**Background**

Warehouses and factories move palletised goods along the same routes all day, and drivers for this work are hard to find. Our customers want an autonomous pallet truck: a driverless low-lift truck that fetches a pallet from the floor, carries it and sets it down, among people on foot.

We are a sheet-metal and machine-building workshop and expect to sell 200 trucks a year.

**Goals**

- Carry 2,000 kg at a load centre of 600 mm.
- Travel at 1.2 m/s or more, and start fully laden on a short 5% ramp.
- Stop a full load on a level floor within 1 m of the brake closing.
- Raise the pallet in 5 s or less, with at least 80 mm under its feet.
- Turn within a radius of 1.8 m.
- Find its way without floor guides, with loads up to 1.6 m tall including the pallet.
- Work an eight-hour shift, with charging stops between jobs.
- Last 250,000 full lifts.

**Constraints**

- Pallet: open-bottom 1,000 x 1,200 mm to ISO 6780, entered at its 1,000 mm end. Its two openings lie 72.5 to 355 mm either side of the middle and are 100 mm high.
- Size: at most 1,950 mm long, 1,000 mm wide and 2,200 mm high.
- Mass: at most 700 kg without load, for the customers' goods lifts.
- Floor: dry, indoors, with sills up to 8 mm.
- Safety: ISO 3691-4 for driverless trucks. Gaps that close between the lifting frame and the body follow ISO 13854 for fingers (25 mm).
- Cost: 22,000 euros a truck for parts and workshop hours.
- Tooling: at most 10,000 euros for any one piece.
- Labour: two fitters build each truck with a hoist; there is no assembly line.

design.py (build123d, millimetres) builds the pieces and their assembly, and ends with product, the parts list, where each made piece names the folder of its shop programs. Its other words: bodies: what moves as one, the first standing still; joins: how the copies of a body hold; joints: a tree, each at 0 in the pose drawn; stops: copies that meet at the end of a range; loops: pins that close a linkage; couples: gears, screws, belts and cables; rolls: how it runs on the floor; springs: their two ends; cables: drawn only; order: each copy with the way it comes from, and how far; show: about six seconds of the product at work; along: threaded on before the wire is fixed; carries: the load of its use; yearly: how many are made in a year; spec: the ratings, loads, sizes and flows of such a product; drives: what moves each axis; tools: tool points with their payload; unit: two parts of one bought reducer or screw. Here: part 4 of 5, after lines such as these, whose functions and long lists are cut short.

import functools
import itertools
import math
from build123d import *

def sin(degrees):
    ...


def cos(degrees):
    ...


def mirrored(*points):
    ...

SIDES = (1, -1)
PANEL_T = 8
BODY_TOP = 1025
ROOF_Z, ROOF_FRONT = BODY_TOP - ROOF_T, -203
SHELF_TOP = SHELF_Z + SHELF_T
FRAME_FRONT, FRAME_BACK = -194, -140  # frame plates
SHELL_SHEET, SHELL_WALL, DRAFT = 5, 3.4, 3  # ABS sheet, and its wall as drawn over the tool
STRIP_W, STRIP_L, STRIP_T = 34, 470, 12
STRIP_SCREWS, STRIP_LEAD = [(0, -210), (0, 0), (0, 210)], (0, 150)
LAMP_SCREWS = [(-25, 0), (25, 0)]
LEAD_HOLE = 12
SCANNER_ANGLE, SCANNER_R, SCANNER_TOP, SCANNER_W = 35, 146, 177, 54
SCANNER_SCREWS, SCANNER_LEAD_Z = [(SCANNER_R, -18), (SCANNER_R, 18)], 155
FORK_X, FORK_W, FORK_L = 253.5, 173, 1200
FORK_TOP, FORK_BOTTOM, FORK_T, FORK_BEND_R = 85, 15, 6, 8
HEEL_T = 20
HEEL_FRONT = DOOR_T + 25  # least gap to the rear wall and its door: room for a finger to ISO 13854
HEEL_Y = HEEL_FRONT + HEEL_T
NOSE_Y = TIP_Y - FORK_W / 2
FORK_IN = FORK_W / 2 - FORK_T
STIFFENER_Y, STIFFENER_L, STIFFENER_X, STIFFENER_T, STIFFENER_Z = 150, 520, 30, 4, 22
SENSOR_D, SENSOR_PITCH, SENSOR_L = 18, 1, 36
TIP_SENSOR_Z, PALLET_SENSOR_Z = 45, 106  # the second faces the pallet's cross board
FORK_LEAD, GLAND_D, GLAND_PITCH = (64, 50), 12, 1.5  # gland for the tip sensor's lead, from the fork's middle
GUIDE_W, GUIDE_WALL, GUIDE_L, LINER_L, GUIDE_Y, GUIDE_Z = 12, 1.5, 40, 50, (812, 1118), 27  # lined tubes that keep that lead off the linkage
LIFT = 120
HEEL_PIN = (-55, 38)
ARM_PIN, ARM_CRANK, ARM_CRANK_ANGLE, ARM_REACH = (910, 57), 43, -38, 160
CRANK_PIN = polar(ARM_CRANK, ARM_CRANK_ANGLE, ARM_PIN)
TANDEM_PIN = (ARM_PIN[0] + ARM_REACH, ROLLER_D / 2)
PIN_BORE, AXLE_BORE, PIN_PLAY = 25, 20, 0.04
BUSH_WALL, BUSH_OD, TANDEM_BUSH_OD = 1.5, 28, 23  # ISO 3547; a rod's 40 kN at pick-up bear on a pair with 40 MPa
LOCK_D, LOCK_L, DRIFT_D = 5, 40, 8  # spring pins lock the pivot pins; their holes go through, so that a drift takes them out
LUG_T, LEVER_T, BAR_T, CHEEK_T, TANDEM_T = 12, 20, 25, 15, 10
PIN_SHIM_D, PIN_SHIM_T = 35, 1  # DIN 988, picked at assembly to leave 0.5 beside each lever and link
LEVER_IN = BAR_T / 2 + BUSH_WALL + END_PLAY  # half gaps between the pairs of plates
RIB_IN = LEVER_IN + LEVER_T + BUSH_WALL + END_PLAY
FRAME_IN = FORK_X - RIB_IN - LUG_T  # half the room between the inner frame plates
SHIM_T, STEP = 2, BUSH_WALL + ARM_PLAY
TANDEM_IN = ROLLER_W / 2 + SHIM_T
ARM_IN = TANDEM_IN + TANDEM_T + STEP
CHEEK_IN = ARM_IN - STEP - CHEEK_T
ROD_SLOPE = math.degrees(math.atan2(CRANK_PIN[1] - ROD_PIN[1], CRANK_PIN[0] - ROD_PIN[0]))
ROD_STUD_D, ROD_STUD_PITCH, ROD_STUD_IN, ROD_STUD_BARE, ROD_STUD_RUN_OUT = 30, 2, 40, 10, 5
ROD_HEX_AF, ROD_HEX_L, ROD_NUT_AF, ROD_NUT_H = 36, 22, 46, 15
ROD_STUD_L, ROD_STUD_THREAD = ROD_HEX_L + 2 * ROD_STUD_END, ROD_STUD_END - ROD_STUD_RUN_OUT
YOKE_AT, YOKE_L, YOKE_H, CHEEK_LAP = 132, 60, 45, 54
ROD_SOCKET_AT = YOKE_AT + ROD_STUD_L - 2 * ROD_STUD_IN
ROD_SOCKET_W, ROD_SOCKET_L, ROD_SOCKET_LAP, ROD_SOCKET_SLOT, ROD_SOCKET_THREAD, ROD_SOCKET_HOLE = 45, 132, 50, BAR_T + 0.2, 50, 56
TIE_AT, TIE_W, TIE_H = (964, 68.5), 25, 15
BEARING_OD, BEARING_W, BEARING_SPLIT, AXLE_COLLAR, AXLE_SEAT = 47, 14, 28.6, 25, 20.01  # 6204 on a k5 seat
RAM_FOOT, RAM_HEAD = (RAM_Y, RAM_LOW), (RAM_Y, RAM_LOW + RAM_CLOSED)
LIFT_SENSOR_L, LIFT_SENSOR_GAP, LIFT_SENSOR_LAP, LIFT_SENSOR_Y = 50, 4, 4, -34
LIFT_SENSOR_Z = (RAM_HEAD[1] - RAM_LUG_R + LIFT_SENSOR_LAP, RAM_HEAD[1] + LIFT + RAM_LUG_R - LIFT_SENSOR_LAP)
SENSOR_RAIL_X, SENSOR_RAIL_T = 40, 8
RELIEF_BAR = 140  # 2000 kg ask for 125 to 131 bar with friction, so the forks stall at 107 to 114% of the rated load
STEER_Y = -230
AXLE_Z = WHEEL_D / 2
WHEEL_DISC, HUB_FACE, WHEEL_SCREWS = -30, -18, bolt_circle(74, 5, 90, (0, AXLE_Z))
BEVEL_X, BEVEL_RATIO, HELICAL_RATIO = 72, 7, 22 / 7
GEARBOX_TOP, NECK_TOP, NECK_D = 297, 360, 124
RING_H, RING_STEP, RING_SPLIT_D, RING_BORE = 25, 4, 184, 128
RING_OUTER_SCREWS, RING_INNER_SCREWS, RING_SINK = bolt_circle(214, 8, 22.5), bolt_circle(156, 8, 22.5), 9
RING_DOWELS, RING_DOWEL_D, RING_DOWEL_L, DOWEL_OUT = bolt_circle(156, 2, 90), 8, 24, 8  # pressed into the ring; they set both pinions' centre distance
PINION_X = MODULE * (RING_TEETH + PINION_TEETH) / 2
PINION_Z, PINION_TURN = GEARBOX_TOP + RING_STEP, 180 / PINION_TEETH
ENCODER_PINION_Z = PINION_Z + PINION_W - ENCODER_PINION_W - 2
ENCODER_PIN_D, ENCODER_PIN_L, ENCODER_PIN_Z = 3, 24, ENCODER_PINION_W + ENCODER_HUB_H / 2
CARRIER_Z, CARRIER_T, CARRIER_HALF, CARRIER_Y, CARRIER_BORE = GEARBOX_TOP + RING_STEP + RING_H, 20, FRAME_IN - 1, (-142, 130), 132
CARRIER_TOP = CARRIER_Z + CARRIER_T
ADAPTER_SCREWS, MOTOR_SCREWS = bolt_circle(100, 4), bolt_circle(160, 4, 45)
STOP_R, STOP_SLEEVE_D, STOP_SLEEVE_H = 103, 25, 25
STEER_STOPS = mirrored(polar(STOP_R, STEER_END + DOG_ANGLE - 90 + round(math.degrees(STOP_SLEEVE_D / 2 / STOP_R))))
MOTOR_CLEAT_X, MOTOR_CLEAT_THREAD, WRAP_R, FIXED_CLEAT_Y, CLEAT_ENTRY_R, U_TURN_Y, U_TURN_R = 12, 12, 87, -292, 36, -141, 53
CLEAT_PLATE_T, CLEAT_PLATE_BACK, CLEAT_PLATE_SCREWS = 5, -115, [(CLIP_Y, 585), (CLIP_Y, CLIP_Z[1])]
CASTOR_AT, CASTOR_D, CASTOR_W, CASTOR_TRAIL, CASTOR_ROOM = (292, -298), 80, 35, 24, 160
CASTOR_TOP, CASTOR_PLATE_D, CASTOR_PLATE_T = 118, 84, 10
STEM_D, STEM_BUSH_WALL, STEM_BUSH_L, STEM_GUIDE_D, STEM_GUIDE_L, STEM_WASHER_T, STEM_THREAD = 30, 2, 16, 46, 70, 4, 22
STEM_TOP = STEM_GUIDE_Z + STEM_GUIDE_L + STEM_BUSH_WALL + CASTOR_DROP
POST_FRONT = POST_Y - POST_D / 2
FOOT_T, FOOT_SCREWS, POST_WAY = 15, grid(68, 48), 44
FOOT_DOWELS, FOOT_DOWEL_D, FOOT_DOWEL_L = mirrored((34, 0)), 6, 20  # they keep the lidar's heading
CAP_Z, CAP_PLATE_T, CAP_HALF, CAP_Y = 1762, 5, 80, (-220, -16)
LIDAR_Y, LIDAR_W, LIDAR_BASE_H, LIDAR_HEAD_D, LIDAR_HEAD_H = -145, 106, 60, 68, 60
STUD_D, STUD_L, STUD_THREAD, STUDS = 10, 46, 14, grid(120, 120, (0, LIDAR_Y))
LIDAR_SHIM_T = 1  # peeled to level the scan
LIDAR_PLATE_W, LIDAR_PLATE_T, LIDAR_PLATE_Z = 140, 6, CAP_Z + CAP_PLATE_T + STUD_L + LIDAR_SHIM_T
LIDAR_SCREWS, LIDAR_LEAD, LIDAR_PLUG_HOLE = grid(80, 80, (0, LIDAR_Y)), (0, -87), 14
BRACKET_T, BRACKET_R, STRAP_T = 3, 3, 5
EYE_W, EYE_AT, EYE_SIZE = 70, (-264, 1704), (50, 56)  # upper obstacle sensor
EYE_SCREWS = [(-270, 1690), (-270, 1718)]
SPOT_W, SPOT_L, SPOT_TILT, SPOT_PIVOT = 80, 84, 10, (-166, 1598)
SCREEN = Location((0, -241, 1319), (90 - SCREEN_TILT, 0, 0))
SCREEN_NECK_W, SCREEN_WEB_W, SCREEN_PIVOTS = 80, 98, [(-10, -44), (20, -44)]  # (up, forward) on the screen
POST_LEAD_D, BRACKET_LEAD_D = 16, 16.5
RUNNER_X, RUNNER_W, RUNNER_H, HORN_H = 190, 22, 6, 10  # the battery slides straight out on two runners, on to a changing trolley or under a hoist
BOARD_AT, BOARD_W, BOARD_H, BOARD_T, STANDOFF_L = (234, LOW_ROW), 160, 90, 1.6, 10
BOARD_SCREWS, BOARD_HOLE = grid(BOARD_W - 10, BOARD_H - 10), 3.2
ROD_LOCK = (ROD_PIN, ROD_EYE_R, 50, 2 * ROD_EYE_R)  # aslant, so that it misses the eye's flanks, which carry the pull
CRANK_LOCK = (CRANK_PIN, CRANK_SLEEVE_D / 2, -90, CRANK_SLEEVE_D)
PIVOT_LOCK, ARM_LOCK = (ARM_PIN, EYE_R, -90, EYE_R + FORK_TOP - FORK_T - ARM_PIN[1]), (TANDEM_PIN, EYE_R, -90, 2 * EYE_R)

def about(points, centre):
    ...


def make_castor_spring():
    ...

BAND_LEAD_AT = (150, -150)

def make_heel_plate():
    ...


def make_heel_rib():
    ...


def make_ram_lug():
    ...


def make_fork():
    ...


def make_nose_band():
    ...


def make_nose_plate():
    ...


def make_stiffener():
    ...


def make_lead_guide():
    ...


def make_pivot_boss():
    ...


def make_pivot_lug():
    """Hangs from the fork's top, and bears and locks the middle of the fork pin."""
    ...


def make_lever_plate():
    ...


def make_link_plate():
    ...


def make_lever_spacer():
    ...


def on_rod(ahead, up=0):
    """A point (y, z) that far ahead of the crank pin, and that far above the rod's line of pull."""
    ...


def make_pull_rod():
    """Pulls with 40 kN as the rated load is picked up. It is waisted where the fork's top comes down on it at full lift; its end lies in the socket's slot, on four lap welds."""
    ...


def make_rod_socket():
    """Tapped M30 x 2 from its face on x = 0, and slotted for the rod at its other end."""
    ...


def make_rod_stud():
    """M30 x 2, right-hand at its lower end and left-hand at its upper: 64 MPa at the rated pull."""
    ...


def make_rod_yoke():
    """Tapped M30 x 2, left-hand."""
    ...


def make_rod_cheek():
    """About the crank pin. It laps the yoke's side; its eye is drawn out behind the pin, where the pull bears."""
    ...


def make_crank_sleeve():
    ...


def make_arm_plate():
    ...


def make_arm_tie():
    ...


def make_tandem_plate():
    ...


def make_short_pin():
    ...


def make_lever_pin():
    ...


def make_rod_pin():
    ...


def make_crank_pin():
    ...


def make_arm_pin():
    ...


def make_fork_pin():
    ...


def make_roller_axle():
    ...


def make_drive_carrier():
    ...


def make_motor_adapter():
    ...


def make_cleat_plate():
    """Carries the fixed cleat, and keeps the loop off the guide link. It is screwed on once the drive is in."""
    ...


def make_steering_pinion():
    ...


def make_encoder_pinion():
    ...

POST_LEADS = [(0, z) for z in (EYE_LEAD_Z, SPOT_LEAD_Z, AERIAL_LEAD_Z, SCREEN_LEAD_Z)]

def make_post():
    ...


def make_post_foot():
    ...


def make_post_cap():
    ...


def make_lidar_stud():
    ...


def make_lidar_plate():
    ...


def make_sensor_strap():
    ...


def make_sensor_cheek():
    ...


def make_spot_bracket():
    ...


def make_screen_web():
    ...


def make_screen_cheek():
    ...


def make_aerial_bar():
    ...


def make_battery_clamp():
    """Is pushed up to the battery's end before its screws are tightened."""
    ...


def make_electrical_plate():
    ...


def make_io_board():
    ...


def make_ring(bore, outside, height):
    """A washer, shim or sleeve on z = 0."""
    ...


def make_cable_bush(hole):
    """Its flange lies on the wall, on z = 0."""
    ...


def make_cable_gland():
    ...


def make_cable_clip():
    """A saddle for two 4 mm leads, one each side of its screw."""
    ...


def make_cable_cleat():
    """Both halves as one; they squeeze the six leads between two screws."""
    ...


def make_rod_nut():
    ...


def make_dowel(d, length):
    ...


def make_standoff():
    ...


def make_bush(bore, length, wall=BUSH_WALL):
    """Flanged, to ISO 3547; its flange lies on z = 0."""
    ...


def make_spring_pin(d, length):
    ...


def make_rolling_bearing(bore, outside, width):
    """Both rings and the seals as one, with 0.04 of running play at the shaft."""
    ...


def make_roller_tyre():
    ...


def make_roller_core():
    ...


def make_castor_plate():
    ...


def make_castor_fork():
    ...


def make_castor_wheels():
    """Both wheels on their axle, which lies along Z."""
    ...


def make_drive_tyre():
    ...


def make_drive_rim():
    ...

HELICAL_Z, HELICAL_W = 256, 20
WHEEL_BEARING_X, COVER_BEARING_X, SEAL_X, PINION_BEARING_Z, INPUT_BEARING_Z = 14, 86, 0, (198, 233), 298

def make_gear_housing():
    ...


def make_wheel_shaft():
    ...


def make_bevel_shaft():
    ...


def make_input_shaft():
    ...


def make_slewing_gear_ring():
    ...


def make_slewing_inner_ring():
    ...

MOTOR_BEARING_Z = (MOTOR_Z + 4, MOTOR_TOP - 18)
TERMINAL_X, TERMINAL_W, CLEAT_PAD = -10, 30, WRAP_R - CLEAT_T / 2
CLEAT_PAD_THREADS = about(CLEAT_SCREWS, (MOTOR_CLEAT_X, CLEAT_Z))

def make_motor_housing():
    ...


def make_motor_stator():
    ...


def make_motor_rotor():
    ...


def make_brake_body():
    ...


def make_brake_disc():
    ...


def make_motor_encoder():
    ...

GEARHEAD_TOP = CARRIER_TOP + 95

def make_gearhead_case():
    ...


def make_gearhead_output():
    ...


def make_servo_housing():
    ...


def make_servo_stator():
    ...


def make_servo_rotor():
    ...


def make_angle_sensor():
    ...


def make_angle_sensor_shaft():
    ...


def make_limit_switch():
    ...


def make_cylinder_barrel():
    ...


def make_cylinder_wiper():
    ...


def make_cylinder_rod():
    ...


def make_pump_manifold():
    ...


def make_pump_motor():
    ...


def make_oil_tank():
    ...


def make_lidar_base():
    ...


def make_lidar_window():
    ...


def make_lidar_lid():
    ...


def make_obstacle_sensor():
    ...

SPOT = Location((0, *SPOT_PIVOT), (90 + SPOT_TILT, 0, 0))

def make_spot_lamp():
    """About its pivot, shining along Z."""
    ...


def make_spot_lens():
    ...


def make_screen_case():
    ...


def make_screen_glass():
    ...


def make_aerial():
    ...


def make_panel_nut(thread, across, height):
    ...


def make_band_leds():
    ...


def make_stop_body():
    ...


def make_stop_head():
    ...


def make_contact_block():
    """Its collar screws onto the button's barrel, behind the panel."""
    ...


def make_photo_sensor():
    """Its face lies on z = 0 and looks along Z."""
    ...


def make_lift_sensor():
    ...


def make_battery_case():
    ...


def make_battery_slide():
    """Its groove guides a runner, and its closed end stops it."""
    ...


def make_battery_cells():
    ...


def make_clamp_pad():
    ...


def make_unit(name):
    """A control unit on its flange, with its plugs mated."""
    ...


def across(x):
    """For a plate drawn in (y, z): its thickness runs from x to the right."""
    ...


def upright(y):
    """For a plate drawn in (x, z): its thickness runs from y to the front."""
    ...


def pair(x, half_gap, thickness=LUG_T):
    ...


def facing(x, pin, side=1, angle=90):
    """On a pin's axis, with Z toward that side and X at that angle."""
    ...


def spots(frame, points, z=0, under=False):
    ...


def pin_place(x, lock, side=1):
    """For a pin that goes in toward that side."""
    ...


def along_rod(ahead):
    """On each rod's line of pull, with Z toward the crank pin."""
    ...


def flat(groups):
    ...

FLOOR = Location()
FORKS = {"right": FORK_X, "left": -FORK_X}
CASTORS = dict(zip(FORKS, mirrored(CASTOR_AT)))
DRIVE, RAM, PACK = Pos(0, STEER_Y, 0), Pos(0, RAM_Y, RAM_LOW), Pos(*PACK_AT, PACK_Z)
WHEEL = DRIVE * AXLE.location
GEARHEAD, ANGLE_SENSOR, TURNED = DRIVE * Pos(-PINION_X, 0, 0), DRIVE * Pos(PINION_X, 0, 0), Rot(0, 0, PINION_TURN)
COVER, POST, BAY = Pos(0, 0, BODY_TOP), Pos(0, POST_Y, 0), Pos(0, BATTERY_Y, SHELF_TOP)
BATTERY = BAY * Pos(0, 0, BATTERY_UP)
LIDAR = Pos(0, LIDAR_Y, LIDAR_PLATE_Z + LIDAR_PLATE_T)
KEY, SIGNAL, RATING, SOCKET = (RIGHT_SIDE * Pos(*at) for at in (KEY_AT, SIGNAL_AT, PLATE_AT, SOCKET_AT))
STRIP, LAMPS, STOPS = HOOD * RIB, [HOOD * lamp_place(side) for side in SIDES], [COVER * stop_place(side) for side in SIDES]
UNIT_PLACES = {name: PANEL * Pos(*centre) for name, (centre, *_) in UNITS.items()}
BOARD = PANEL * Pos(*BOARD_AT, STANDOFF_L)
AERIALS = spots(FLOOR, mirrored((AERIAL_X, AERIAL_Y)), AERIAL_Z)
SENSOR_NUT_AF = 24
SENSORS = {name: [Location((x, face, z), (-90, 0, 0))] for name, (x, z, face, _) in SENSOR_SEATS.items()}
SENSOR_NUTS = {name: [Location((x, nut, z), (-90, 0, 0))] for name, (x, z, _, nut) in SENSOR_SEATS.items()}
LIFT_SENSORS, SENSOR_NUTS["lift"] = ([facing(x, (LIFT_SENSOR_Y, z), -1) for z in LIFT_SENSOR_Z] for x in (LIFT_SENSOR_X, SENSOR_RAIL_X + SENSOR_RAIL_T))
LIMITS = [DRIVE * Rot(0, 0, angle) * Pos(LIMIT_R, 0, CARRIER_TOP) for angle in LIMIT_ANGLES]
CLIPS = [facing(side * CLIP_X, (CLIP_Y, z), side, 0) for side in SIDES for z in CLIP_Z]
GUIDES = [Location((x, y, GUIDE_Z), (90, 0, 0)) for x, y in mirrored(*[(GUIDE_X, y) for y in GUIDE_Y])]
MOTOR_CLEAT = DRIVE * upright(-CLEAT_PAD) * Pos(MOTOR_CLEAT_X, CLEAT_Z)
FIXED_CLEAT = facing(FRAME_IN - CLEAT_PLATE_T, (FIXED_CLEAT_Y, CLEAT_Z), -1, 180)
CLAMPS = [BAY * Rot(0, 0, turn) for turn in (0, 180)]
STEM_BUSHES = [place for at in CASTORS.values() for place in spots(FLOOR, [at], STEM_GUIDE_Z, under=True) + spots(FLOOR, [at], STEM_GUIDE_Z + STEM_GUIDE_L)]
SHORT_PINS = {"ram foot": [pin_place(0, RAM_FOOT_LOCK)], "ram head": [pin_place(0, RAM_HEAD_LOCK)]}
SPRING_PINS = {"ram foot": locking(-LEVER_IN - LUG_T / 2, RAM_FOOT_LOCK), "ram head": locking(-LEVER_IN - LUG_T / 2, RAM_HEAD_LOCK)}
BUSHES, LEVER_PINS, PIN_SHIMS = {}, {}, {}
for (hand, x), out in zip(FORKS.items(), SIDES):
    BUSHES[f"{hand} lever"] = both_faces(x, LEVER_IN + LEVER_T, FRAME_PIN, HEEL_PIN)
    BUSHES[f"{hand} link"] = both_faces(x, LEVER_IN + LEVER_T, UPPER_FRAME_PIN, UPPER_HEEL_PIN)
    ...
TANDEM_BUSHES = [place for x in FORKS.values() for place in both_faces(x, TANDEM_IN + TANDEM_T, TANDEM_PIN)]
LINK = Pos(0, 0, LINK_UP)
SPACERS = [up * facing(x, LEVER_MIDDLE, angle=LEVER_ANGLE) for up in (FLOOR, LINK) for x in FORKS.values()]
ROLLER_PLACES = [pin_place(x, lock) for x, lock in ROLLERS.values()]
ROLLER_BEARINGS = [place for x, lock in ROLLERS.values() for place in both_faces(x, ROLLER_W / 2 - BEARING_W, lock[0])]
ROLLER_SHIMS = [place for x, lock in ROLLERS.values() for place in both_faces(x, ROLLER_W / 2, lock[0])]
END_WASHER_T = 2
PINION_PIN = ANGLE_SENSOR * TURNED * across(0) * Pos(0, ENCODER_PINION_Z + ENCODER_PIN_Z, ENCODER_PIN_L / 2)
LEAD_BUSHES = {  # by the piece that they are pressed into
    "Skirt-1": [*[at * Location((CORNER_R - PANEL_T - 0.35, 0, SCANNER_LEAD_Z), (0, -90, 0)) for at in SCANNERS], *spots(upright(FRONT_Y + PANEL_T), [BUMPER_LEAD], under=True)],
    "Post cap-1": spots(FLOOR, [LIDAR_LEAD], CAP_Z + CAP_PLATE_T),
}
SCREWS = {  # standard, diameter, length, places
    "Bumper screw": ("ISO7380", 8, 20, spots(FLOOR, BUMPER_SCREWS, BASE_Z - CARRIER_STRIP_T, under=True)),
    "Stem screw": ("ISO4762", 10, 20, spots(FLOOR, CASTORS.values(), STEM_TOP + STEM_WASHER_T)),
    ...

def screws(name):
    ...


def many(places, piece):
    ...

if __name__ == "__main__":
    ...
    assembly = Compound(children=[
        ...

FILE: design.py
        COVER * make_band_leds(),  # Band LED strip-1
        *many(STOPS, make_stop_body()),  # Stop button
        *many(STOPS, make_stop_head()),  # Stop button head
        *many([*[at * Pos(0, 0, -SHELL_WALL) for at in STOPS], KEY * Pos(0, 0, -PANEL_T)], make_contact_block()),  # Contact block
        upright(HEEL_Y) * make_heel_plate(),  # Heel plate-1
        *many([place for x in FORKS.values() for place in pair(x, RIB_IN)], make_heel_rib()),  # Heel rib
        *many(pair(0, LEVER_IN), make_ram_lug()),  # Ram lug
        *many([Pos(x, 0, 0) for x in FORKS.values()], make_fork()),  # Fork
        *many([Pos(x, NOSE_Y, 0) for x in FORKS.values()], make_nose_band()),  # Nose band
        *many([Pos(x, NOSE_Y, FORK_TOP - FORK_T) for x in FORKS.values()], make_nose_plate()),  # Nose plate
        *many([Location((x, STIFFENER_Y + STIFFENER_L / 2, 0), (0, 0, turn)) for x in FORKS.values() for turn in (0, 180)], make_stiffener()),  # Stiffener
        *many([facing(x - side * FORK_IN, ARM_PIN, side) for x in FORKS.values() for side in SIDES], make_pivot_boss()),  # Pivot boss
        *many([across(x - LUG_T / 2) for x in FORKS.values()], make_pivot_lug()),  # Pivot lug
        *many(GUIDES, make_lead_guide()),  # Lead guide
        *many([at * Pos(0, 0, -LINER_L / 2) for at in GUIDES], make_ring(6, GUIDE_W - 2 * GUIDE_WALL - 0.1, LINER_L)),  # Guide liner
        *many(flat(SENSORS), make_photo_sensor()),  # Photo sensor
        *many(LIFT_SENSORS, make_lift_sensor()),  # Lift sensor
        *many(flat(SENSOR_NUTS), make_panel_nut(SENSOR_D, SENSOR_NUT_AF, 4)),  # Sensor nut
        *many([place for x in FORKS.values() for place in pair(x, LEVER_IN, LEVER_T)], make_lever_plate()),  # Lever plate
        *many([LINK * place for x in FORKS.values() for place in pair(x, LEVER_IN, LEVER_T)], make_link_plate()),  # Link plate
        *many(SPACERS, make_lever_spacer()),  # Lever spacer
        *many([across(x - BAR_T / 2) for x in FORKS.values()], make_pull_rod()),  # Pull rod
        *many([at * Rot(90, 0, -90) for at in along_rod(ROD_SOCKET_AT)], make_rod_socket()),  # Rod socket
        *many([facing(x, on_rod(YOKE_AT - YOKE_L / 2), angle=ROD_SLOPE) for x in FORKS.values()], make_rod_yoke()),  # Rod yoke
        *many([place * Location(CRANK_PIN, ROD_SLOPE) for x in FORKS.values() for place in pair(x, CHEEK_IN, CHEEK_T)], make_rod_cheek()),  # Rod cheek
        *many([pin_place(x, CRANK_LOCK) for x in FORKS.values()], make_crank_sleeve()),  # Crank sleeve
        *many(along_rod(ROD_SOCKET_AT + ROD_STUD_IN), make_rod_stud()),  # Rod stud
        *many(along_rod(ROD_SOCKET_AT), make_rod_nut()),  # Rod nut
        *many(along_rod(YOKE_AT + ROD_NUT_H), make_rod_nut()),  # Rod lock nut
        *many([place for x in FORKS.values() for place in pair(x, ARM_IN, LEVER_T)], make_arm_plate()),  # Arm plate
        *many([facing(x, TIE_AT, angle=0) for x in FORKS.values()], make_arm_tie()),  # Arm tie
        *many([place for x in FORKS.values() for place in pair(x, TANDEM_IN, TANDEM_T)], make_tandem_plate()),  # Tandem plate
        *many(ROLLER_PLACES, make_roller_axle()),  # Roller axle
        *many(ROLLER_PLACES, make_roller_core()),  # Roller core
        *many(ROLLER_PLACES, make_roller_tyre()),  # Roller tyre
        *many(ROLLER_BEARINGS, make_ring(AXLE_BORE, BEARING_SPLIT, BEARING_W)),  # Roller bearing inner ring
        *many(ROLLER_BEARINGS, make_ring(BEARING_SPLIT + 0.6, BEARING_OD, BEARING_W)),  # Roller bearing outer ring
        *many(ROLLER_SHIMS, make_ring(AXLE_BORE + 0.1, 28, SHIM_T)),  # Roller shim
        *many(flat(BUSHES), make_bush(PIN_BORE, LEVER_T + BUSH_WALL)),  # Bush
        *many(TANDEM_BUSHES, make_bush(AXLE_BORE, TANDEM_T + BUSH_WALL)),  # Tandem bush
        *many(flat(PIN_SHIMS), make_ring(PIN_BORE + 0.06, PIN_SHIM_D, PIN_SHIM_T)),  # Pin shim
        *many(flat(SHORT_PINS), make_short_pin()),  # Short pin
        *many(flat(LEVER_PINS), make_lever_pin()),  # Lever pin
        *many([pin_place(x, ROD_LOCK) for x in FORKS.values()], make_rod_pin()),  # Rod pin
        *many([pin_place(x, CRANK_LOCK) for x in FORKS.values()], make_crank_pin()),  # Crank pin
        *many([pin_place(x, ARM_LOCK) for x in FORKS.values()], make_arm_pin()),  # Arm pin
        *many([pin_place(side * FORK_X, PIVOT_LOCK, -side) for side in SIDES], make_fork_pin()),  # Fork pin
        *many(flat(SPRING_PINS), make_spring_pin(LOCK_D, LOCK_L)),  # Spring pin
        RAM * make_cylinder_barrel(),  # Cylinder barrel-1
        RAM * make_cylinder_wiper(),  # Cylinder wiper-1
        RAM * make_cylinder_rod(),  # Cylinder rod-1
        PACK * make_pump_manifold(),  # Pump manifold-1
        PACK * make_pump_motor(),  # Pump motor-1
        PACK * make_oil_tank(),  # Oil tank-1
        *many(spots(FLOOR, CASTORS.values()), make_castor_plate()),  # Castor plate
        *many(spots(FLOOR, CASTORS.values()), make_castor_fork()),  # Castor fork
        *many([facing(x, (y + CASTOR_TRAIL, CASTOR_D / 2)) for x, y in CASTORS.values()], make_castor_wheels()),  # Castor wheels
        *many(spots(FLOOR, CASTORS.values(), CASTOR_TOP), make_castor_spring()),  # Castor spring
        *many(STEM_BUSHES, make_bush(STEM_D, STEM_BUSH_L, STEM_BUSH_WALL)),  # Stem bush
        *many(spots(FLOOR, CASTORS.values(), STEM_TOP), make_ring(10.5, 40, STEM_WASHER_T)),  # Stem washer
        DRIVE * Pos(0, 0, CARRIER_Z) * make_drive_carrier(),  # Drive carrier-1
        *many(spots(DRIVE, RING_DOWELS, CARRIER_Z + DOWEL_OUT - RING_DOWEL_L), make_dowel(RING_DOWEL_D, RING_DOWEL_L)),  # Ring dowel
        DRIVE * make_slewing_inner_ring(),  # Slewing inner ring-1
        DRIVE * make_slewing_gear_ring(),  # Slewing gear ring-1
        DRIVE * make_gear_housing(),  # Gear housing-1
        DRIVE * make_wheel_shaft(),  # Wheel shaft-1
        DRIVE * Pos(BEVEL_X, 0, 0) * make_bevel_shaft(),  # Bevel shaft-1
        DRIVE * make_input_shaft(),  # Input shaft-1
        WHEEL * Pos(0, 0, WHEEL_BEARING_X) * make_rolling_bearing(40, 68, 19),  # Wheel bearing-1
        WHEEL * Pos(0, 0, SEAL_X) * make_rolling_bearing(40, 62, 8),  # Wheel shaft seal-1
        *many([WHEEL * Pos(0, 0, COVER_BEARING_X), DRIVE * Pos(0, 0, INPUT_BEARING_Z)], make_rolling_bearing(30, 55, 17)),  # Gearbox bearing
        *many([DRIVE * Pos(BEVEL_X, 0, z) for z in PINION_BEARING_Z], make_rolling_bearing(25, 47, 15)),  # Bevel shaft bearing
        DRIVE * make_drive_rim(),  # Drive wheel rim-1
        DRIVE * make_drive_tyre(),  # Drive wheel tyre-1
        DRIVE * Pos(0, 0, NECK_TOP) * make_motor_adapter(),  # Motor adapter-1
        DRIVE * make_motor_housing(),  # Traction motor housing-1
        DRIVE * make_motor_stator(),  # Traction stator-1
        DRIVE * make_motor_rotor(),  # Traction rotor-1
        *many([DRIVE * Pos(0, 0, z) for z in MOTOR_BEARING_Z], make_rolling_bearing(AXLE_BORE, BEARING_OD, BEARING_W)),  # Motor bearing
        DRIVE * make_brake_body(),  # Brake-1
        DRIVE * make_brake_disc(),  # Brake disc-1
        DRIVE * make_motor_encoder(),  # Motor encoder-1
        across(FRAME_IN - CLEAT_PLATE_T) * make_cleat_plate(),  # Cleat plate-1
        *many([FIXED_CLEAT, MOTOR_CLEAT], make_cable_cleat()),  # Cable cleat
        GEARHEAD * make_gearhead_case(),  # Steering gearhead-1
        GEARHEAD * TURNED * make_gearhead_output(),  # Gearhead output-1
        GEARHEAD * make_servo_housing(),  # Steering motor housing-1
        GEARHEAD * make_servo_stator(),  # Steering stator-1
        GEARHEAD * make_servo_rotor(),  # Steering rotor-1
        GEARHEAD * Pos(0, 0, PINION_Z) * TURNED * make_steering_pinion(),  # Steering pinion-1
        GEARHEAD * Pos(0, 0, PINION_Z - END_WASHER_T) * make_ring(6.4, 25, END_WASHER_T),  # Pinion washer-1
        ANGLE_SENSOR * make_angle_sensor(),  # Steering encoder-1
        ANGLE_SENSOR * TURNED * make_angle_sensor_shaft(),  # Steering encoder shaft-1
        ANGLE_SENSOR * Pos(0, 0, ENCODER_PINION_Z) * TURNED * make_encoder_pinion(),  # Encoder pinion-1
        PINION_PIN * make_spring_pin(ENCODER_PIN_D, ENCODER_PIN_L),  # Pinion pin-1
        *many(LIMITS, make_limit_switch()),  # Limit switch
        *many(spots(DRIVE, STEER_STOPS, CARRIER_TOP), make_ring(10.5, STOP_SLEEVE_D, STOP_SLEEVE_H)),  # Stop sleeve
        POST * make_post(),  # Post-1
        POST * Pos(0, 0, BODY_TOP) * make_post_foot(),  # Post foot-1
        *many(spots(POST, FOOT_DOWELS, BODY_TOP - DOWEL_OUT), make_dowel(FOOT_DOWEL_D, FOOT_DOWEL_L)),  # Post dowel
        Pos(0, 0, CAP_Z) * make_post_cap(),  # Post cap-1
        *many(spots(FLOOR, STUDS, CAP_Z + CAP_PLATE_T), make_lidar_stud()),  # Lidar stud
        *many(spots(FLOOR, STUDS, LIDAR_PLATE_Z - LIDAR_SHIM_T), make_ring(5.3, STUD_D, LIDAR_SHIM_T)),  # Lidar shim
        Pos(0, 0, LIDAR_PLATE_Z) * make_lidar_plate(),  # Lidar plate-1
        LIDAR * make_lidar_base(),  # Lidar-1
        LIDAR * make_lidar_window(),  # Lidar window-1
        LIDAR * make_lidar_lid(),  # Lidar lid-1
        Pos(0, 0, CAP_Z - STRAP_T) * make_sensor_strap(),  # Sensor strap-1
        *many(pair(0, EYE_W / 2, BRACKET_T), make_sensor_cheek()),  # Sensor cheek
        FLOOR * make_obstacle_sensor(),  # Obstacle sensor-1
        FLOOR * make_spot_bracket(),  # Spot lamp bracket-1
        SPOT * make_spot_lamp(),  # Spot lamp-1
        SPOT * make_spot_lens(),  # Spot lamp lens-1
        upright(POST_FRONT) * make_screen_web(),  # Screen web-1
        *many(pair(0, SCREEN_NECK_W / 2, BRACKET_T), make_screen_cheek()),  # Screen cheek
        SCREEN * make_screen_case(),  # Touchscreen-1

        SCREEN * make_screen_glass(),  # Touchscreen glass-1
        FLOOR * make_aerial_bar(),  # Aerial bar-1
        *many(AERIALS, make_aerial()),  # Aerial
        *many([at * Pos(0, 0, -BRACKET_T) for at in AERIALS], make_panel_nut(16, 22, 5)),  # Aerial nut
        *many(flat(LEAD_BUSHES), make_cable_bush(LEAD_HOLE)),  # Lead bush
        *many(spots(upright(POST_FRONT), POST_LEADS, BRACKET_T), make_cable_bush(POST_LEAD_D)),  # Post lead bush
        Location((*BAND_LEAD_AT, BODY_TOP)) * make_cable_bush(2 * LEAD_HOLE),  # Roof lead bush-1
        POST * Location((0, 0, ROOF_Z), (180, 0, 0)) * make_cable_bush(POST_WAY),  # Loom bush-1
        *many(spots(upright(HEEL_FRONT), mirrored((FORK_X + FORK_LEAD[0], FORK_LEAD[1]))), make_cable_gland()),  # Cable gland
        *many(CLIPS, make_cable_clip()),  # Cable clip
        BATTERY * make_battery_case(),  # Battery-1
        BATTERY * make_battery_cells(),  # Battery cells-1
        *many(spots(FLOOR, mirrored((RUNNER_X, 0)), SHELF_TOP), make_battery_slide()),  # Battery slide
        *many(CLAMPS, make_battery_clamp()),  # Battery clamp
        *many(CLAMPS, make_clamp_pad()),  # Clamp pad
        upright(FRAME_FRONT) * make_electrical_plate(),  # Electrical plate-1
        UNIT_PLACES["Safety controller"] * make_unit("Safety controller"),  # Safety controller-1
        UNIT_PLACES["Steering drive"] * make_unit("Steering drive"),  # Steering drive-1
        UNIT_PLACES["Traction drive"] * make_unit("Traction drive"),  # Traction drive-1
        UNIT_PLACES["Main fuse"] * make_unit("Main fuse"),  # Main fuse-1
        UNIT_PLACES["Main contactor"] * make_unit("Main contactor"),  # Main contactor-1
        UNIT_PLACES["Converter"] * make_unit("Converter"),  # Converter-1
        UNIT_PLACES["Computer"] * make_unit("Computer"),  # Computer-1
        UNIT_PLACES["Radio"] * make_unit("Radio"),  # Radio-1
        UNIT_PLACES["Charge fuse"] * make_unit("Charge fuse"),  # Charge fuse-1
        UNIT_PLACES["Charge contactor"] * make_unit("Charge contactor"),  # Charge contactor-1
        *many(spots(BOARD, BOARD_SCREWS, -STANDOFF_L), make_standoff()),  # Board standoff
        BOARD * make_io_board(),  # IO board-1
        *screws("Bumper screw"),  # Bumper screw
        *screws("Stem screw"),  # Stem screw
        *screws("Carrier screw"),  # Carrier screw
        *screws("Power pack screw"),  # Power pack screw
        *screws("Scanner screw"),  # Scanner screw
        *screws("Rating plate screw"),  # Rating plate screw
        *screws("Socket screw"),  # Socket screw
        *screws("Fan screw"),  # Fan screw
        *screws("Sounder screw"),  # Sounder screw
        *screws("Charge plate screw"),  # Charge plate screw
        *screws("Isolator screw"),  # Isolator screw
        *screws("Wheel screw"),  # Wheel screw
        *screws("Gear ring screw"),  # Gear ring screw
        *screws("Inner ring screw"),  # Inner ring screw
        *screws("Adapter screw"),  # Adapter screw
        *screws("Motor screw"),  # Motor screw
        *screws("Cleat plate screw"),  # Cleat plate screw
        *screws("Fixed cleat screw"),  # Fixed cleat screw
        *screws("Motor cleat screw"),  # Motor cleat screw
        *screws("Gearhead screw"),  # Gearhead screw
        *screws("Angle sensor screw"),  # Angle sensor screw
        *screws("Pinion screw"),  # Pinion screw
        *screws("Limit switch screw"),  # Limit switch screw
        *screws("Stop screw"),  # Stop screw
        *screws("Hood screw"),  # Hood screw
        *screws("Side screw"),  # Side screw
        *screws("Hood stud"),  # Hood stud
        *screws("Strip screw"),  # Strip screw
        *screws("Lamp screw"),  # Lamp screw
        *screws("Cover screw"),  # Cover screw
        *screws("Post screw"),  # Post screw
        *screws("Lower stud screw"),  # Lower stud screw
        *screws("Upper stud screw"),  # Upper stud screw
        *screws("Lidar screw"),  # Lidar screw
        *screws("Sensor bracket screw"),  # Sensor bracket screw
        *screws("Bracket screw"),  # Bracket screw
        *screws("Obstacle sensor screw"),  # Obstacle sensor screw
        *screws("Spot lamp screw"),  # Spot lamp screw
        *screws("Screen screw"),  # Screen screw
        *screws("Battery clamp screw"),  # Battery clamp screw
        *screws("Slide screw"),  # Slide screw
        *screws("Door screw"),  # Door screw
        *screws("Clip screw"),  # Clip screw
        *screws("Electrical plate screw"),  # Electrical plate screw
        *screws("Unit screw"),  # Unit screw
        *screws("Charge unit screw"),  # Charge unit screw
        *screws("Board screw"),  # Board screw
    ])


# ---------------------------------------------------------------- The product
def copies(name, count, first=1):
    return [f"{name}-{k}" for k in range(first, first + count)]


def share(name, count, index):
    """The copies that go to the index-th of several like assemblies."""
    return copies(name, count, index * count + 1)


def one(*names):
    return [f"{name}-1" for name in names]


def numbered(name, groups):
    counter = itertools.count(1)
    return {group: [f"{name}-{next(counter)}" for _ in places] for group, places in groups.items()}


def set_of(name):
    return copies(name, len(SCREWS[name][3]))


bush, spring_pin, short_pin = numbered("Bush", BUSHES), numbered("Spring pin", SPRING_PINS), numbered("Short pin", SHORT_PINS)
lever_pin, pin_shim = numbered("Lever pin", LEVER_PINS), numbered("Pin shim", PIN_SHIMS)
sensor, sensor_nut, lead_bush = numbered("Photo sensor", SENSORS), numbered("Sensor nut", SENSOR_NUTS), numbered("Lead bush", LEAD_BUSHES)

GREY, BLACK, BRIGHT = "#575755 paint", "black plastic", "zinc steel"
S235, S355 = "mild steel S235", "structural steel S355"
COARSE = {3: 0.5, 4: 0.7, 5: 0.8, 6: 1, 8: 1.25, 10: 1.5}


def made(material, finish, *names):
    return {name: {"folder": name.lower().replace(" ", "_"), "material": material, "finish": finish} for name in names}


def bought(sold_as, *parts):
    """The parts of one bought thing: name, material, finish, grams and, if it has any, threads."""
    return {name: {"bought": sold_as, "material": material, "finish": finish, "grams": grams, **({"threads": rest[0]} if rest else {})} for name, material, finish, grams, *rest in parts}


def thread(d, start, end, at=((0, 0),), plane=Plane.XY, pitch=None, male=False):
    return [{"male": male, "d": d, "pitch": pitch or COARSE[d], "from": list(plane.from_local_coords((*point, start))), "to": list(plane.from_local_coords((*point, end)))} for point in at]


def side_threads(d, width, depth, at=((0, 0),)):
    return [entry for side in SIDES for entry in thread(d, side * width / 2, side * (width / 2 - depth), at, Plane.YZ)]


PIECES = {
    **made(S235, GREY, "Base plate", "Rear wall", "Right panel", "Left panel", "Skirt", "Drive bearer", "Castor seat", "Castor guide", "Pump plate", "Contactor plate", "Shelf", "Rail", "Roof",
           "Hood tab", "Scanner roof", "Bumper carrier", "Battery door", "Lead guide", "Post", "Post foot", "Post cap", "Sensor strap", "Sensor rail", "Cleat plate"),
    **made(S355, GREY, "Frame plate", "Cylinder rib", "Heel plate", "Heel rib", "Ram lug", "Fork", "Nose band", "Nose plate", "Stiffener", "Pivot boss", "Pivot lug", "Lever plate", "Link plate",
           "Lever spacer", "Pull rod", "Rod socket", "Rod yoke", "Rod cheek", "Crank sleeve", "Arm plate", "Arm tie", "Tandem plate", "Drive carrier",
           "Sensor cheek", "Spot lamp bracket", "Screen web", "Screen cheek", "Aerial bar"),
    **made(S235, BRIGHT, "Battery clamp", "Motor adapter", "Hood bracket"),
    **made("alloy steel 42CrMo4", "steel", "Short pin", "Lever pin", "Rod pin", "Crank pin", "Arm pin", "Fork pin", "Roller axle"),  # from bar that is sold quenched and tempered
    **made("alloy steel 42CrMo4", "blackened steel", "Rod stud"),
    **made("steel C45", "blackened steel", "Steering pinion"),
    **made("acetal (POM)", "white plastic", "Encoder pinion"),
    **made("spring steel", "blackened steel", "Castor spring"),
    **made("aluminium 5052-H32", "aluminium", "Electrical plate", "Rating plate"),
    **made("aluminium 5052-H32", GREY, "Lidar plate"),
    **made("aluminium 6061-T6", GREY, "Lidar stud"),
    **made("ABS", "#f3f2f0 paint", "Hood"),
    **made("ABS", GREY, "Top cover"),
    **made("ABS", "white plastic", "Cover block"),
    **made("acrylic", "#9aa5bd plastic", "Light band"),
    **made("FR4", "green plastic", "IO board"),
    **{name: {"bought": f"{standard} M{d}x{length}"} for name, (standard, d, length, _) in SCREWS.items()},
    "Insert": {"bought": "INSERT M6x12"},
    "Ring dowel": {"bought": f"ISO2338 {RING_DOWEL_D}x{RING_DOWEL_L}"},
    "Post dowel": {"bought": f"ISO2338 {FOOT_DOWEL_D}x{FOOT_DOWEL_L}"},
    "Roller bearing inner ring": {"bought": "BEARING 6204"},
    "Roller bearing outer ring": {"bought": "BEARING 6204"},
    **bought("thin hexagon nut ISO 8675 M30 x 2", ("Rod nut", "steel", BRIGHT, 125, thread(ROD_STUD_D, 0, ROD_NUT_H, pitch=ROD_STUD_PITCH))),
    **bought("thin hexagon nut ISO 8675 M30 x 2, left-hand", ("Rod lock nut", "steel", BRIGHT, 125, thread(ROD_STUD_D, 0, ROD_NUT_H, pitch=ROD_STUD_PITCH))),
    **bought("flanged composite bush 25 x 28 x 21.5, flange 35, PTFE-lined, friction under 0.1", ("Bush", "steel", "bronze", 24)),
    **bought("flanged composite bush 20 x 23 x 11.5, flange 30, PTFE-lined", ("Tandem bush", "steel", "bronze", 12)),
    **bought("flanged composite bush 30 x 34 x 16, flange 42, PTFE-lined", ("Stem bush", "steel", "bronze", 31)),
    **bought("slotted spring pin ISO 8752 3 x 24, heavy duty, 6.32 kN", ("Pinion pin", "spring steel", "blackened steel", 0.8)),
    **bought("shaft end washer 10.5 x 40 x 4", ("Stem washer", "steel", BRIGHT, 37)),
    **bought("PE-UHMW slide rail 40 x 10 x 190 with a 23 mm groove", ("Battery slide", "HDPE", BLACK, 55)),
    **bought("slotted spring pin ISO 8752 5 x 40, heavy duty, 17.54 kN", ("Spring pin", "spring steel", "blackened steel", 3.7)),
    **bought("shim ring 25 x 35 x 1, steel, DIN 988", ("Pin shim", "steel", "steel", 3.7)),
    **bought("support washer DIN 988 20 x 28 x 2", ("Roller shim", "steel", "steel", 4.7)),
    **bought("shaft end washer 6.4 x 25 x 2", ("Pinion washer", "steel", BRIGHT, 7)),
    **bought("steel spacer sleeve 10.5 x 25 x 25", ("Stop sleeve", "steel", BRIGHT, 79)),
    **bought("laminated shim washer 5.3 x 10 x 1, peels in layers of 0.05", ("Lidar shim", "stainless steel", "steel", 0.4)),
    **bought("self-adhesive cellular rubber strip 12 x 6", ("Clamp pad", "foam", "black rubber", 2)),
    **bought("polyamide cable sleeve 9 x 6 x 50", ("Guide liner", "PA6", BLACK, 2)),
    **bought("twin cable saddle for 4 mm leads, M5", ("Cable clip", "PA6", BLACK, 2)),
    **bought("split six-way cable cleat for 4 to 8 mm leads, two M5", ("Cable cleat", "PA6", BLACK, 26)),
    **bought("cable gland M12 x 1.5 for 3 to 6.5 mm", ("Cable gland", "PA6", BLACK, 4, thread(GLAND_D, 0, -8, pitch=GLAND_PITCH, male=True))),
    **bought("hexagon standoff M3 x 10, male-female", ("Board standoff", "brass", "nickel", 2, thread(3, 0, -6, male=True) + thread(3, STANDOFF_L, STANDOFF_L - 7))),
    **bought("polyurethane load roller 80 x 70 on a steel core, 600 kg", ("Roller core", "steel", "steel", 770), ("Roller tyre", "polyurethane", "#3a3a3a plastic", 185)),
    **bought("twin-wheel swivel castor 80 x 35 on a ground stem 30 x 94, polyurethane, 600 kg",
             ("Castor plate", "steel", BRIGHT, 1050, thread(10, STEM_TOP, STEM_TOP - STEM_THREAD)), ("Castor fork", "steel", BRIGHT, 1020), ("Castor wheels", "polyurethane", "#3a3a3a plastic", 1500)),
    **bought("polyurethane drive wheel 230 x 75, five holes, 1200 kg", ("Drive wheel rim", "cast iron", "black paint", 4400), ("Drive wheel tyre", "polyurethane", "#3a3a3a plastic", 1150)),
    **bought("helical-bevel drive wheel gearbox 22:1 on tapered roller bearings, 400 Nm",
             ("Gear housing", "cast iron", "black paint", 16500, thread(8, GEARBOX_TOP, GEARBOX_TOP - 12, RING_OUTER_SCREWS) + thread(8, NECK_TOP, NECK_TOP - 20, ADAPTER_SCREWS)),
             ("Wheel shaft", "steel", "steel", 3300, thread(10, HUB_FACE, -4, WHEEL_SCREWS, Plane.YZ)), ("Bevel shaft", "steel", "steel", 1800), ("Input shaft", "steel", "steel", 650),
             ("Wheel bearing", "steel", "steel", 270), ("Gearbox bearing", "steel", "steel", 170), ("Bevel shaft bearing", "steel", "steel", 115), ("Wheel shaft seal", "rubber NBR", "black rubber", 25)),
    **bought("sealed four-point slewing bearing 128 x 255 x 29 with two dowel holes and outer gear, module 2.5, 100 teeth",
             ("Slewing gear ring", "steel", "steel", 4030), ("Slewing inner ring", "steel", "steel", 2750, thread(8, CARRIER_Z, CARRIER_Z - RING_H, RING_INNER_SCREWS))),
    **bought("AC traction motor 48 V 2.5 kW 2590 rpm with spring brake 24 V 16 Nm, hand release, and two-channel safety encoder, PL d",
             ("Traction motor housing", "aluminium", "aluminium", 3400, thread(5, CLEAT_PAD, CLEAT_PAD - MOTOR_CLEAT_THREAD, CLEAT_PAD_THREADS, Plane.XZ)),
             ("Traction stator", "steel", "copper", 8600), ("Traction rotor", "steel", "steel", 4700), ("Motor bearing", "steel", "steel", 105),
             ("Brake", "steel", BRIGHT, 2600), ("Brake disc", "steel", "steel", 300), ("Motor encoder", "aluminium", BLACK, 120)),
    **bought("servo motor 48 V 400 W with encoder and planetary gearbox 40:1, 110 Nm",
             ("Steering gearhead", "steel", "blackened steel", 2000), ("Gearhead output", "steel", "steel", 1300, thread(6, PINION_Z + 0.5, PINION_Z + 18)),
             ("Steering motor housing", "aluminium", "black paint", 550), ("Steering stator", "steel", "copper", 650), ("Steering rotor", "steel", "steel", 300)),
    **bought("absolute multi-turn safety encoder 24 V, two channels, PL d, on a 90 mm flange", ("Steering encoder", "aluminium", "aluminium", 520), ("Steering encoder shaft", "stainless steel", "steel", 65)),
    **bought("flat inductive limit switch 24 V, 8 mm range", ("Limit switch", "PBT", "#d8a500 plastic", 15)),
    **bought("single-acting hydraulic cylinder 50 / 30 x 120, 190 bar, with hose-burst valve",
             ("Cylinder barrel", "steel", "black paint", 3400), ("Cylinder wiper", "polyurethane", "black rubber", 3), ("Cylinder rod", "steel", "chrome", 2000)),
    **bought(f"hydraulic pump unit with motor 48 V 1.2 kW, 3.5 l/min, with contactor, check valve, relief valve set and sealed at {RELIEF_BAR / 10:g} MPa, lowering valve with hand override, flow regulator and sieve",
             ("Pump manifold", "aluminium", "aluminium", 5200), ("Pump motor", "steel", "black paint", 8500), ("Oil tank", "HDPE", "#e8e4d0 plastic", 900)),
    **bought("rubber safety bumper with two-channel contact strip 24 V", ("Bumper", "rubber EPDM", "#4a4a48 rubber", 3600)),
    **bought("safety laser scanner 24 V 4 W, 270 degrees", ("Scanner", "aluminium", "#4a4a4a plastic", 230, thread(5, SCANNER_TOP, SCANNER_TOP - 12, SCANNER_SCREWS)), ("Scanner window", "PC", BLACK, 50)),
    **bought("navigation lidar 24 V 10 W, 360 degrees, Ethernet",
             ("Lidar", "aluminium", "#8c8c88 paint", 620, thread(5, 0, 12, about(LIDAR_SCREWS, (0, -LIDAR_Y)))), ("Lidar window", "PC", "#8e1219 plastic", 150), ("Lidar lid", "aluminium", "#8c8c88 paint", 40)),
    **bought("3D obstacle camera 24 V 6 W, Ethernet", ("Obstacle sensor", "aluminium", "#6a6a68 paint", 300, side_threads(5, EYE_W, 10, EYE_SCREWS))),
    **bought("blue LED warning spot lamp 24 V 6 W", ("Spot lamp", "aluminium", GREY, 480, side_threads(8, SPOT_W, 14)), ("Spot lamp lens", "PC", "#2c1478 plastic", 35)),
    **bought("8 inch touchscreen 24 V 8 W, Ethernet", ("Touchscreen", "aluminium", "#8c8c88 paint", 900, side_threads(5, SCREEN_NECK_W, 10, SCREEN_PIVOTS)), ("Touchscreen glass", "glass", "#555555 plastic", 90)),
    **bought("Wi-Fi stub aerial 2.4 / 5 GHz, M16 stud", ("Aerial", "ABS", "#4a4a4a plastic", 70, thread(16, 0, -11, pitch=1, male=True))),
    **bought("panel nut M16 x 1", ("Aerial nut", "brass", "nickel", 9, thread(16, 0, -5, pitch=1))),
    **bought("LED linear lamp 24 V 6 W, 470 x 34", ("Light strip", "aluminium", "#9a9a96 paint", 260, thread(4, 0, STRIP_T - 5, STRIP_SCREWS)), ("Light strip lens", "PC", "white plastic", 50)),
    **bought("LED turn lamp 24 V 2 W, 86 x 42", ("Corner lamp", "PC", "#8a8a86 plastic", 40, thread(4, 0, 6.5, LAMP_SCREWS)), ("Corner lamp lens", "PC", "white plastic", 15)),
    **bought("flexible LED strip 24 V 5 W", ("Band LED strip", "PET", "white plastic", 22)),
    **bought("emergency stop button 22 mm, mushroom 40, twist to release", ("Stop button", "zinc", "#8a8a86 plastic", 45, thread(22, 0, -13, pitch=1, male=True)), ("Stop button head", "PA6", "#c8202c plastic", 25)),
    **bought("two-pole contact block 24 V 6 A with collar M22 x 1", ("Contact block", "PA6", BLACK, 35, thread(22, 0, -11, pitch=1))),
    **bought("key switch 22 mm, off and on", ("Key switch", "zinc", BLACK, 60, thread(22, 0, -13, pitch=1, male=True))),
    **bought("LED signal lamp 24 V 2 W, 22 mm", ("Signal lamp", "PC", BLACK, 55, thread(22, 0, -20, pitch=1, male=True)), ("Signal lamp dome", "PC", "white plastic", 30)),
    **bought("panel nut M22 x 1", ("Signal lamp nut", "brass", "nickel", 11, thread(22, 0, -5, pitch=1))),
    **bought("two-pole isolator switch 60 V DC 200 A, breaks under load, can be padlocked off", ("Isolator", "PA6", BLACK, 420), ("Isolator knob", "PA6", "#c8202c plastic", 45)),
    **bought("touch-proof charging and hand-control socket 58 V 80 A with lid, and a two-channel pilot contact that a charging plug opens", ("Service socket", "PA6", "#c9c9c6 plastic", 110)),
    **bought("photoelectric sensor M18 x 1, 24 V", ("Photo sensor", "brass", "nickel", 45, thread(SENSOR_D, -1, 1 - SENSOR_L, pitch=SENSOR_PITCH, male=True))),
    **bought("inductive proximity sensor M18 x 1, 24 V, 8 mm range", ("Lift sensor", "brass", "nickel", 55, thread(SENSOR_D, -1, 1 - LIFT_SENSOR_L, pitch=SENSOR_PITCH, male=True))),
    **bought("lock nut M18 x 1", ("Sensor nut", "brass", "nickel", 8, thread(SENSOR_D, 0, -4, pitch=SENSOR_PITCH))),
    **bought("docking connector for charging, 58 V 80 A, two poles and a pilot", ("Charge plate", "PA6", BLACK, 160), ("Charge contact", "copper", "copper", 100), ("Pilot contact", "copper", "copper", 13)),
    **{name: {"bought": f"ribbed press-in cable bush for a {hole} mm hole", "material": "PA6", "finish": BLACK, "grams": round(0.06 * hole, 1)}
       for name, hole in (("Lead bush", LEAD_HOLE), ("Post lead bush", POST_LEAD_D), ("Roof lead bush", 2 * LEAD_HOLE), ("Loom bush", POST_WAY))},
    **bought("finger guard for a 120 mm fan", ("Fan guard", "steel", "nickel", 45)),
    **bought("fan 120 x 25, 24 V 4 W", ("Fan", "PBT", BLACK, 160)),
    **bought("voice sounder 24 V 5 W", ("Sounder", "ABS", BLACK, 220)),
    **bought("LiFePO4 battery 48 V 106 Ah with battery manager, protection, thermistors, a two-pole 160 A connector, runners, folding handles and lifting eyes",
             ("Battery", "steel", "#2b3a55 paint", 16000), ("Battery cells", "aluminium", "#2f62b5 plastic", 33000)),
    **bought("safety controller 24 V 8 W, two channels, with speed and angle monitor and three safe outputs of 2 A", ("Safety controller", "PC", "#e0b400 plastic", 650)),
    **bought("servo drive 48 V 15 A, 30 A peak, with 24 V logic supply and safe torque off", ("Steering drive", "aluminium", "black paint", 520)),
    **bought("AC motor controller 48 V 80 A, 150 A peak, with 24 V logic supply, brake output, two fused outlets and safe torque off", ("Traction drive", "aluminium", "aluminium", 1100)),
    **bought("fuse 58 V 125 A in its holder, with a 10 A fuse for the controls", ("Main fuse", "PA6", BLACK, 100)),
    **bought("contactor 48 V 150 A, coil 24 V, with mirror contact and precharge resistor 100 ohm 25 W", ("Main contactor", "PA6", BLACK, 560)),
    **bought("fuse 58 V 80 A in its holder", ("Charge fuse", "PA6", BLACK, 80)),
    **bought("two-pole contactor 58 V 80 A, normally open, coil 24 V, with mirror contact", ("Charge contactor", "PA6", BLACK, 620)),
    **bought("isolated DC converter 48 V to 24 V, 240 W, fused, with remote on and off", ("Converter", "aluminium", "aluminium", 450)),
    **bought("navigation computer 24 V 30 W with CAN and Ethernet switch", ("Computer", "aluminium", "#3a3f48 paint", 1100)),
    **bought("Wi-Fi client 24 V 5 W", ("Radio", "aluminium", "#3a3f48 paint", 260)),
}
PIECES["Side screw"]["finish"] = GREY
PIECES["Rod stud"]["threads"] = [entry for end, way in ((0, 1), (ROD_STUD_L, -1)) for entry in thread(ROD_STUD_D, end, end + way * ROD_STUD_THREAD, pitch=ROD_STUD_PITCH, male=True)]
PIECES["Rod socket"]["threads"] = thread(ROD_STUD_D, 0, ROD_SOCKET_THREAD, plane=Plane.YZ, pitch=ROD_STUD_PITCH)
PIECES["Rod yoke"]["threads"] = thread(ROD_STUD_D, -YOKE_L / 2, YOKE_L / 2, plane=Plane.YZ, pitch=ROD_STUD_PITCH)
PIECES["Sensor rail"]["threads"] = thread(SENSOR_D, 0, SENSOR_RAIL_T, [(LIFT_SENSOR_Y, z) for z in LIFT_SENSOR_Z], pitch=SENSOR_PITCH)
PIECES["Heel plate"]["threads"] = thread(SENSOR_D, 0, HEEL_T, [(FORK_X, PALLET_SENSOR_Z)], pitch=SENSOR_PITCH) + thread(GLAND_D, 0, HEEL_T, mirrored((FORK_X + FORK_LEAD[0], FORK_LEAD[1])), pitch=GLAND_PITCH)
PIECES["Nose band"]["threads"] = thread(SENSOR_D, -FORK_W / 2, -FORK_IN, [(0, TIP_SENSOR_Z)], Plane.XZ, SENSOR_PITCH)


def joined(how, firsts, seconds):
    """One with many, or many with as many."""
    firsts, seconds = ([names] if isinstance(names, str) else names for names in (firsts, seconds))
    return [[first, second, how] for first, second in zip(itertools.cycle(firsts), seconds)]


def hinge(name, on, moves, at, axis=(1, 0, 0), **more):
    return {"name": name, "type": "hinge", "on": on, "moves": moves, "at": list(at), "axis": list(axis), **more}


def loop(first, second, x, pin):
    return {"between": [first, second], "at": [x, *pin], "axis": [1, 0, 0]}


RIGHT, LEFT, REAR, FRONT, ABOVE, BELOW = (Vector(way) for way in ((1, 0, 0), (-1, 0, 0), (0, 1, 0), (0, -1, 0), (0, 0, 1), (0, 0, -1)))


def out_of(place):
    return Plane(place).z_dir


def put(names, way=None, travel=0):
    return {"put": [names] if isinstance(names, str) else names, **({"from": [round(v, 6) for v in way], "travel": travel} if way is not None else {})}


def steer_in(names, *moves):
    return {"put": [names] if isinstance(names, str) else names, "path": [[round(v, 3) for v in move] for move in moves]}


def group(name, *steps):
    return {"group": name, "steps": list(steps)}


def screw_in(name, travel=60, *then):
    """One step for all screws of that name that point the same way."""
    ways = {}
    for copy, place in zip(set_of(name), SCREWS[name][3]):
        ways.setdefault(tuple(round(v, 6) + 0 for v in out_of(place)), []).append(copy)
    return [steer_in(names, Vector(way) * travel, *then) if then else put(names, Vector(way), travel) for way, names in ways.items()]


def push_bushes(names):
    return [put(names[0::2], RIGHT, 60), put(names[1::2], LEFT, 60)]


def draw_bushes(names):
    """Into a pair of plates, from the gap between them."""
    return [steer_in(name, way * (LEVER_T + 1), BELOW * 60) for name, way in zip(names, (RIGHT, LEFT))]


def arm_swing(rise):
    """How far the swing arms turn down to keep the rollers on the floor."""
    reach, droop = math.dist(ARM_PIN, TANDEM_PIN), ARM_PIN[1] - TANDEM_PIN[1]
    return round(math.degrees(math.asin((droop + rise) / reach) - math.asin(droop / reach)), 1)


def lift_to(rise, seconds):
    return {"move": {"lift": rise, "right tandem": arm_swing(rise), "left tandem": arm_swing(rise)}, "seconds": seconds, "steady": True}


UP = (0, 0, 1)
STEERING_AXIS = (0, STEER_Y, CARRIER_Z)
ROD_WAY = Vector(0, cos(ROD_SLOPE), sin(ROD_SLOPE))
BODIES = {
    "chassis": one("Base plate"),
    "forks": one("Heel plate") + copies("Heel rib", 4) + copies("Ram lug", 2) + copies("Fork", 2) + copies("Nose band", 2) + copies("Nose plate", 2) + copies("Stiffener", 4) + copies("Pivot boss", 4)
    + copies("Pivot lug", 2) + copies("Fork pin", 2) + short_pin["ram head"] + spring_pin["ram head"] + sensor["pallet"] + sensor_nut["pallet"] + copies("Lead guide", 4) + copies("Guide liner", 4) + copies("Cable gland", 2),
    "barrel": one("Cylinder barrel", "Cylinder wiper"),
    "ram": one("Cylinder rod"),
    "drive unit": one("Gear housing", "Slewing gear ring", "Wheel bearing", "Wheel shaft seal", "Motor adapter", "Traction motor housing", "Traction stator", "Brake", "Motor encoder")
    + copies("Gearbox bearing", 2) + copies("Bevel shaft bearing", 2) + copies("Motor bearing", 2) + set_of("Gear ring screw") + set_of("Adapter screw") + set_of("Motor screw") + ["Cable cleat-2"] + set_of("Motor cleat screw"),
    "drive wheel": one("Wheel shaft", "Drive wheel rim", "Drive wheel tyre") + set_of("Wheel screw"),
    "bevel shaft": one("Bevel shaft"),
    "traction rotor": one("Traction rotor", "Input shaft", "Brake disc"),
    "steering pinion": one("Gearhead output", "Steering pinion", "Pinion washer", "Pinion screw"),
    "steering rotor": one("Steering rotor"),
    "encoder pinion": one("Steering encoder shaft", "Encoder pinion", "Pinion pin"),
}
JOINTS = [
    hinge("steer", "chassis", "drive unit", STEERING_AXIS, UP, range=[-90, 90]),
    hinge("traction", "drive unit", "drive wheel", (0, STEER_Y, AXLE_Z)),
    hinge("bevel shaft", "drive unit", "bevel shaft", (BEVEL_X, STEER_Y, HELICAL_Z), UP),
    hinge("traction rotor", "drive unit", "traction rotor", STEERING_AXIS, UP),
    hinge("steering pinion", "chassis", "steering pinion", (-PINION_X, STEER_Y, CARRIER_Z), UP),
    hinge("steering rotor", "chassis", "steering rotor", (-PINION_X, STEER_Y, GEARHEAD_TOP), UP),
    hinge("encoder pinion", "chassis", "encoder pinion", (PINION_X, STEER_Y, CARRIER_Z), UP),
    hinge("cylinder foot", "chassis", "barrel", (0, *RAM_FOOT)),
    {"name": "lift", "type": "slide", "on": "barrel", "moves": "ram", "at": [0, *RAM_HEAD], "axis": list(UP), "range": [0, LIFT]},
    hinge("heel", "right lever", "forks", (FORK_X, *HEEL_PIN)),
]
LOOPS = [loop("ram", "forks", 0, RAM_HEAD), loop("left lever", "forks", -FORK_X, HEEL_PIN)]
JOINS = [  # the screws of wheel, drive, steering and castors are also set with thread locker
    *joined("weld", "Base plate-1", one("Rear wall", "Right panel", "Left panel", "Skirt") + copies("Frame plate", 4) + copies("Cylinder rib", 2) + copies("Drive bearer", 2)),
    *joined("weld", copies("Drive bearer", 2), ["Frame plate-1", "Frame plate-4"]),
    *joined("weld", "Rear wall-1", one("Right panel", "Left panel", "Shelf", "Roof", "Sensor rail") + copies("Cylinder rib", 2)),
    *joined("weld", "Skirt-1", one("Right panel", "Left panel") + copies("Castor seat", 2) + copies("Scanner roof", 2)),
    *joined("weld", "Shelf-1", one("Right panel", "Left panel") + copies("Frame plate", 4) + copies("Rail", 2)),
    *joined("weld", "Roof-1", one("Right panel", "Left panel") + copies("Rail", 2)),
    *joined("weld", one("Right panel", "Left panel"), copies("Hood tab", 2) + copies("Castor seat", 2)),
    *joined("weld", "Pump plate-1", one("Right panel") + copies("Frame plate", 2)),
    *joined("weld", "Contactor plate-1", one("Left panel") + copies("Frame plate", 2, 3)),
    *joined("glue", "Bumper carrier-1", "Bumper-1"),
    *joined("glue", copies("Lead guide", 4), copies("Guide liner", 4)),
    *joined("glue", "Hood-1", copies("Cover block", 6)),
    *joined("glue", "Top cover-1", copies("Cover block", 4, 7) + one("Light band", "Band LED strip")),
    *joined("press", copies("Cover block", 10), copies("Insert", 10)),  # the knurled inserts are melted in
    *[join for wall, names in lead_bush.items() for join in joined("press", wall, names)],
    *joined("press", "Post-1", copies("Post lead bush", 4)),
    *joined("press", "Roof-1", one("Roof lead bush", "Loom bush")),
    *joined("glue", copies("Battery clamp", 2), copies("Clamp pad", 2)),
    *joined("weld", "Post-1", one("Post foot", "Post cap")),
    *joined("weld", "Sensor strap-1", copies("Sensor cheek", 2)),
    *joined("weld", "Screen web-1", copies("Screen cheek", 2)),
    *joined("weld", "Heel plate-1", copies("Heel rib", 4) + copies("Ram lug", 2) + copies("Fork", 2)),
    *joined("press", "Slewing inner ring-1", copies("Ring dowel", 2)),
    *joined("press", "Post foot-1", copies("Post dowel", 2)),
    *joined("press", "Steering encoder shaft-1", "Pinion pin-1"),
    *joined("press", "Cylinder rib-1", spring_pin["ram foot"]),
    *joined("press", "Ram lug-1", spring_pin["ram head"]),
]
FORK_STEPS, WELD_STEPS, FRAME_STEPS, CASTOR_STEPS, CASTOR_STOPS = [], [], [], [], []
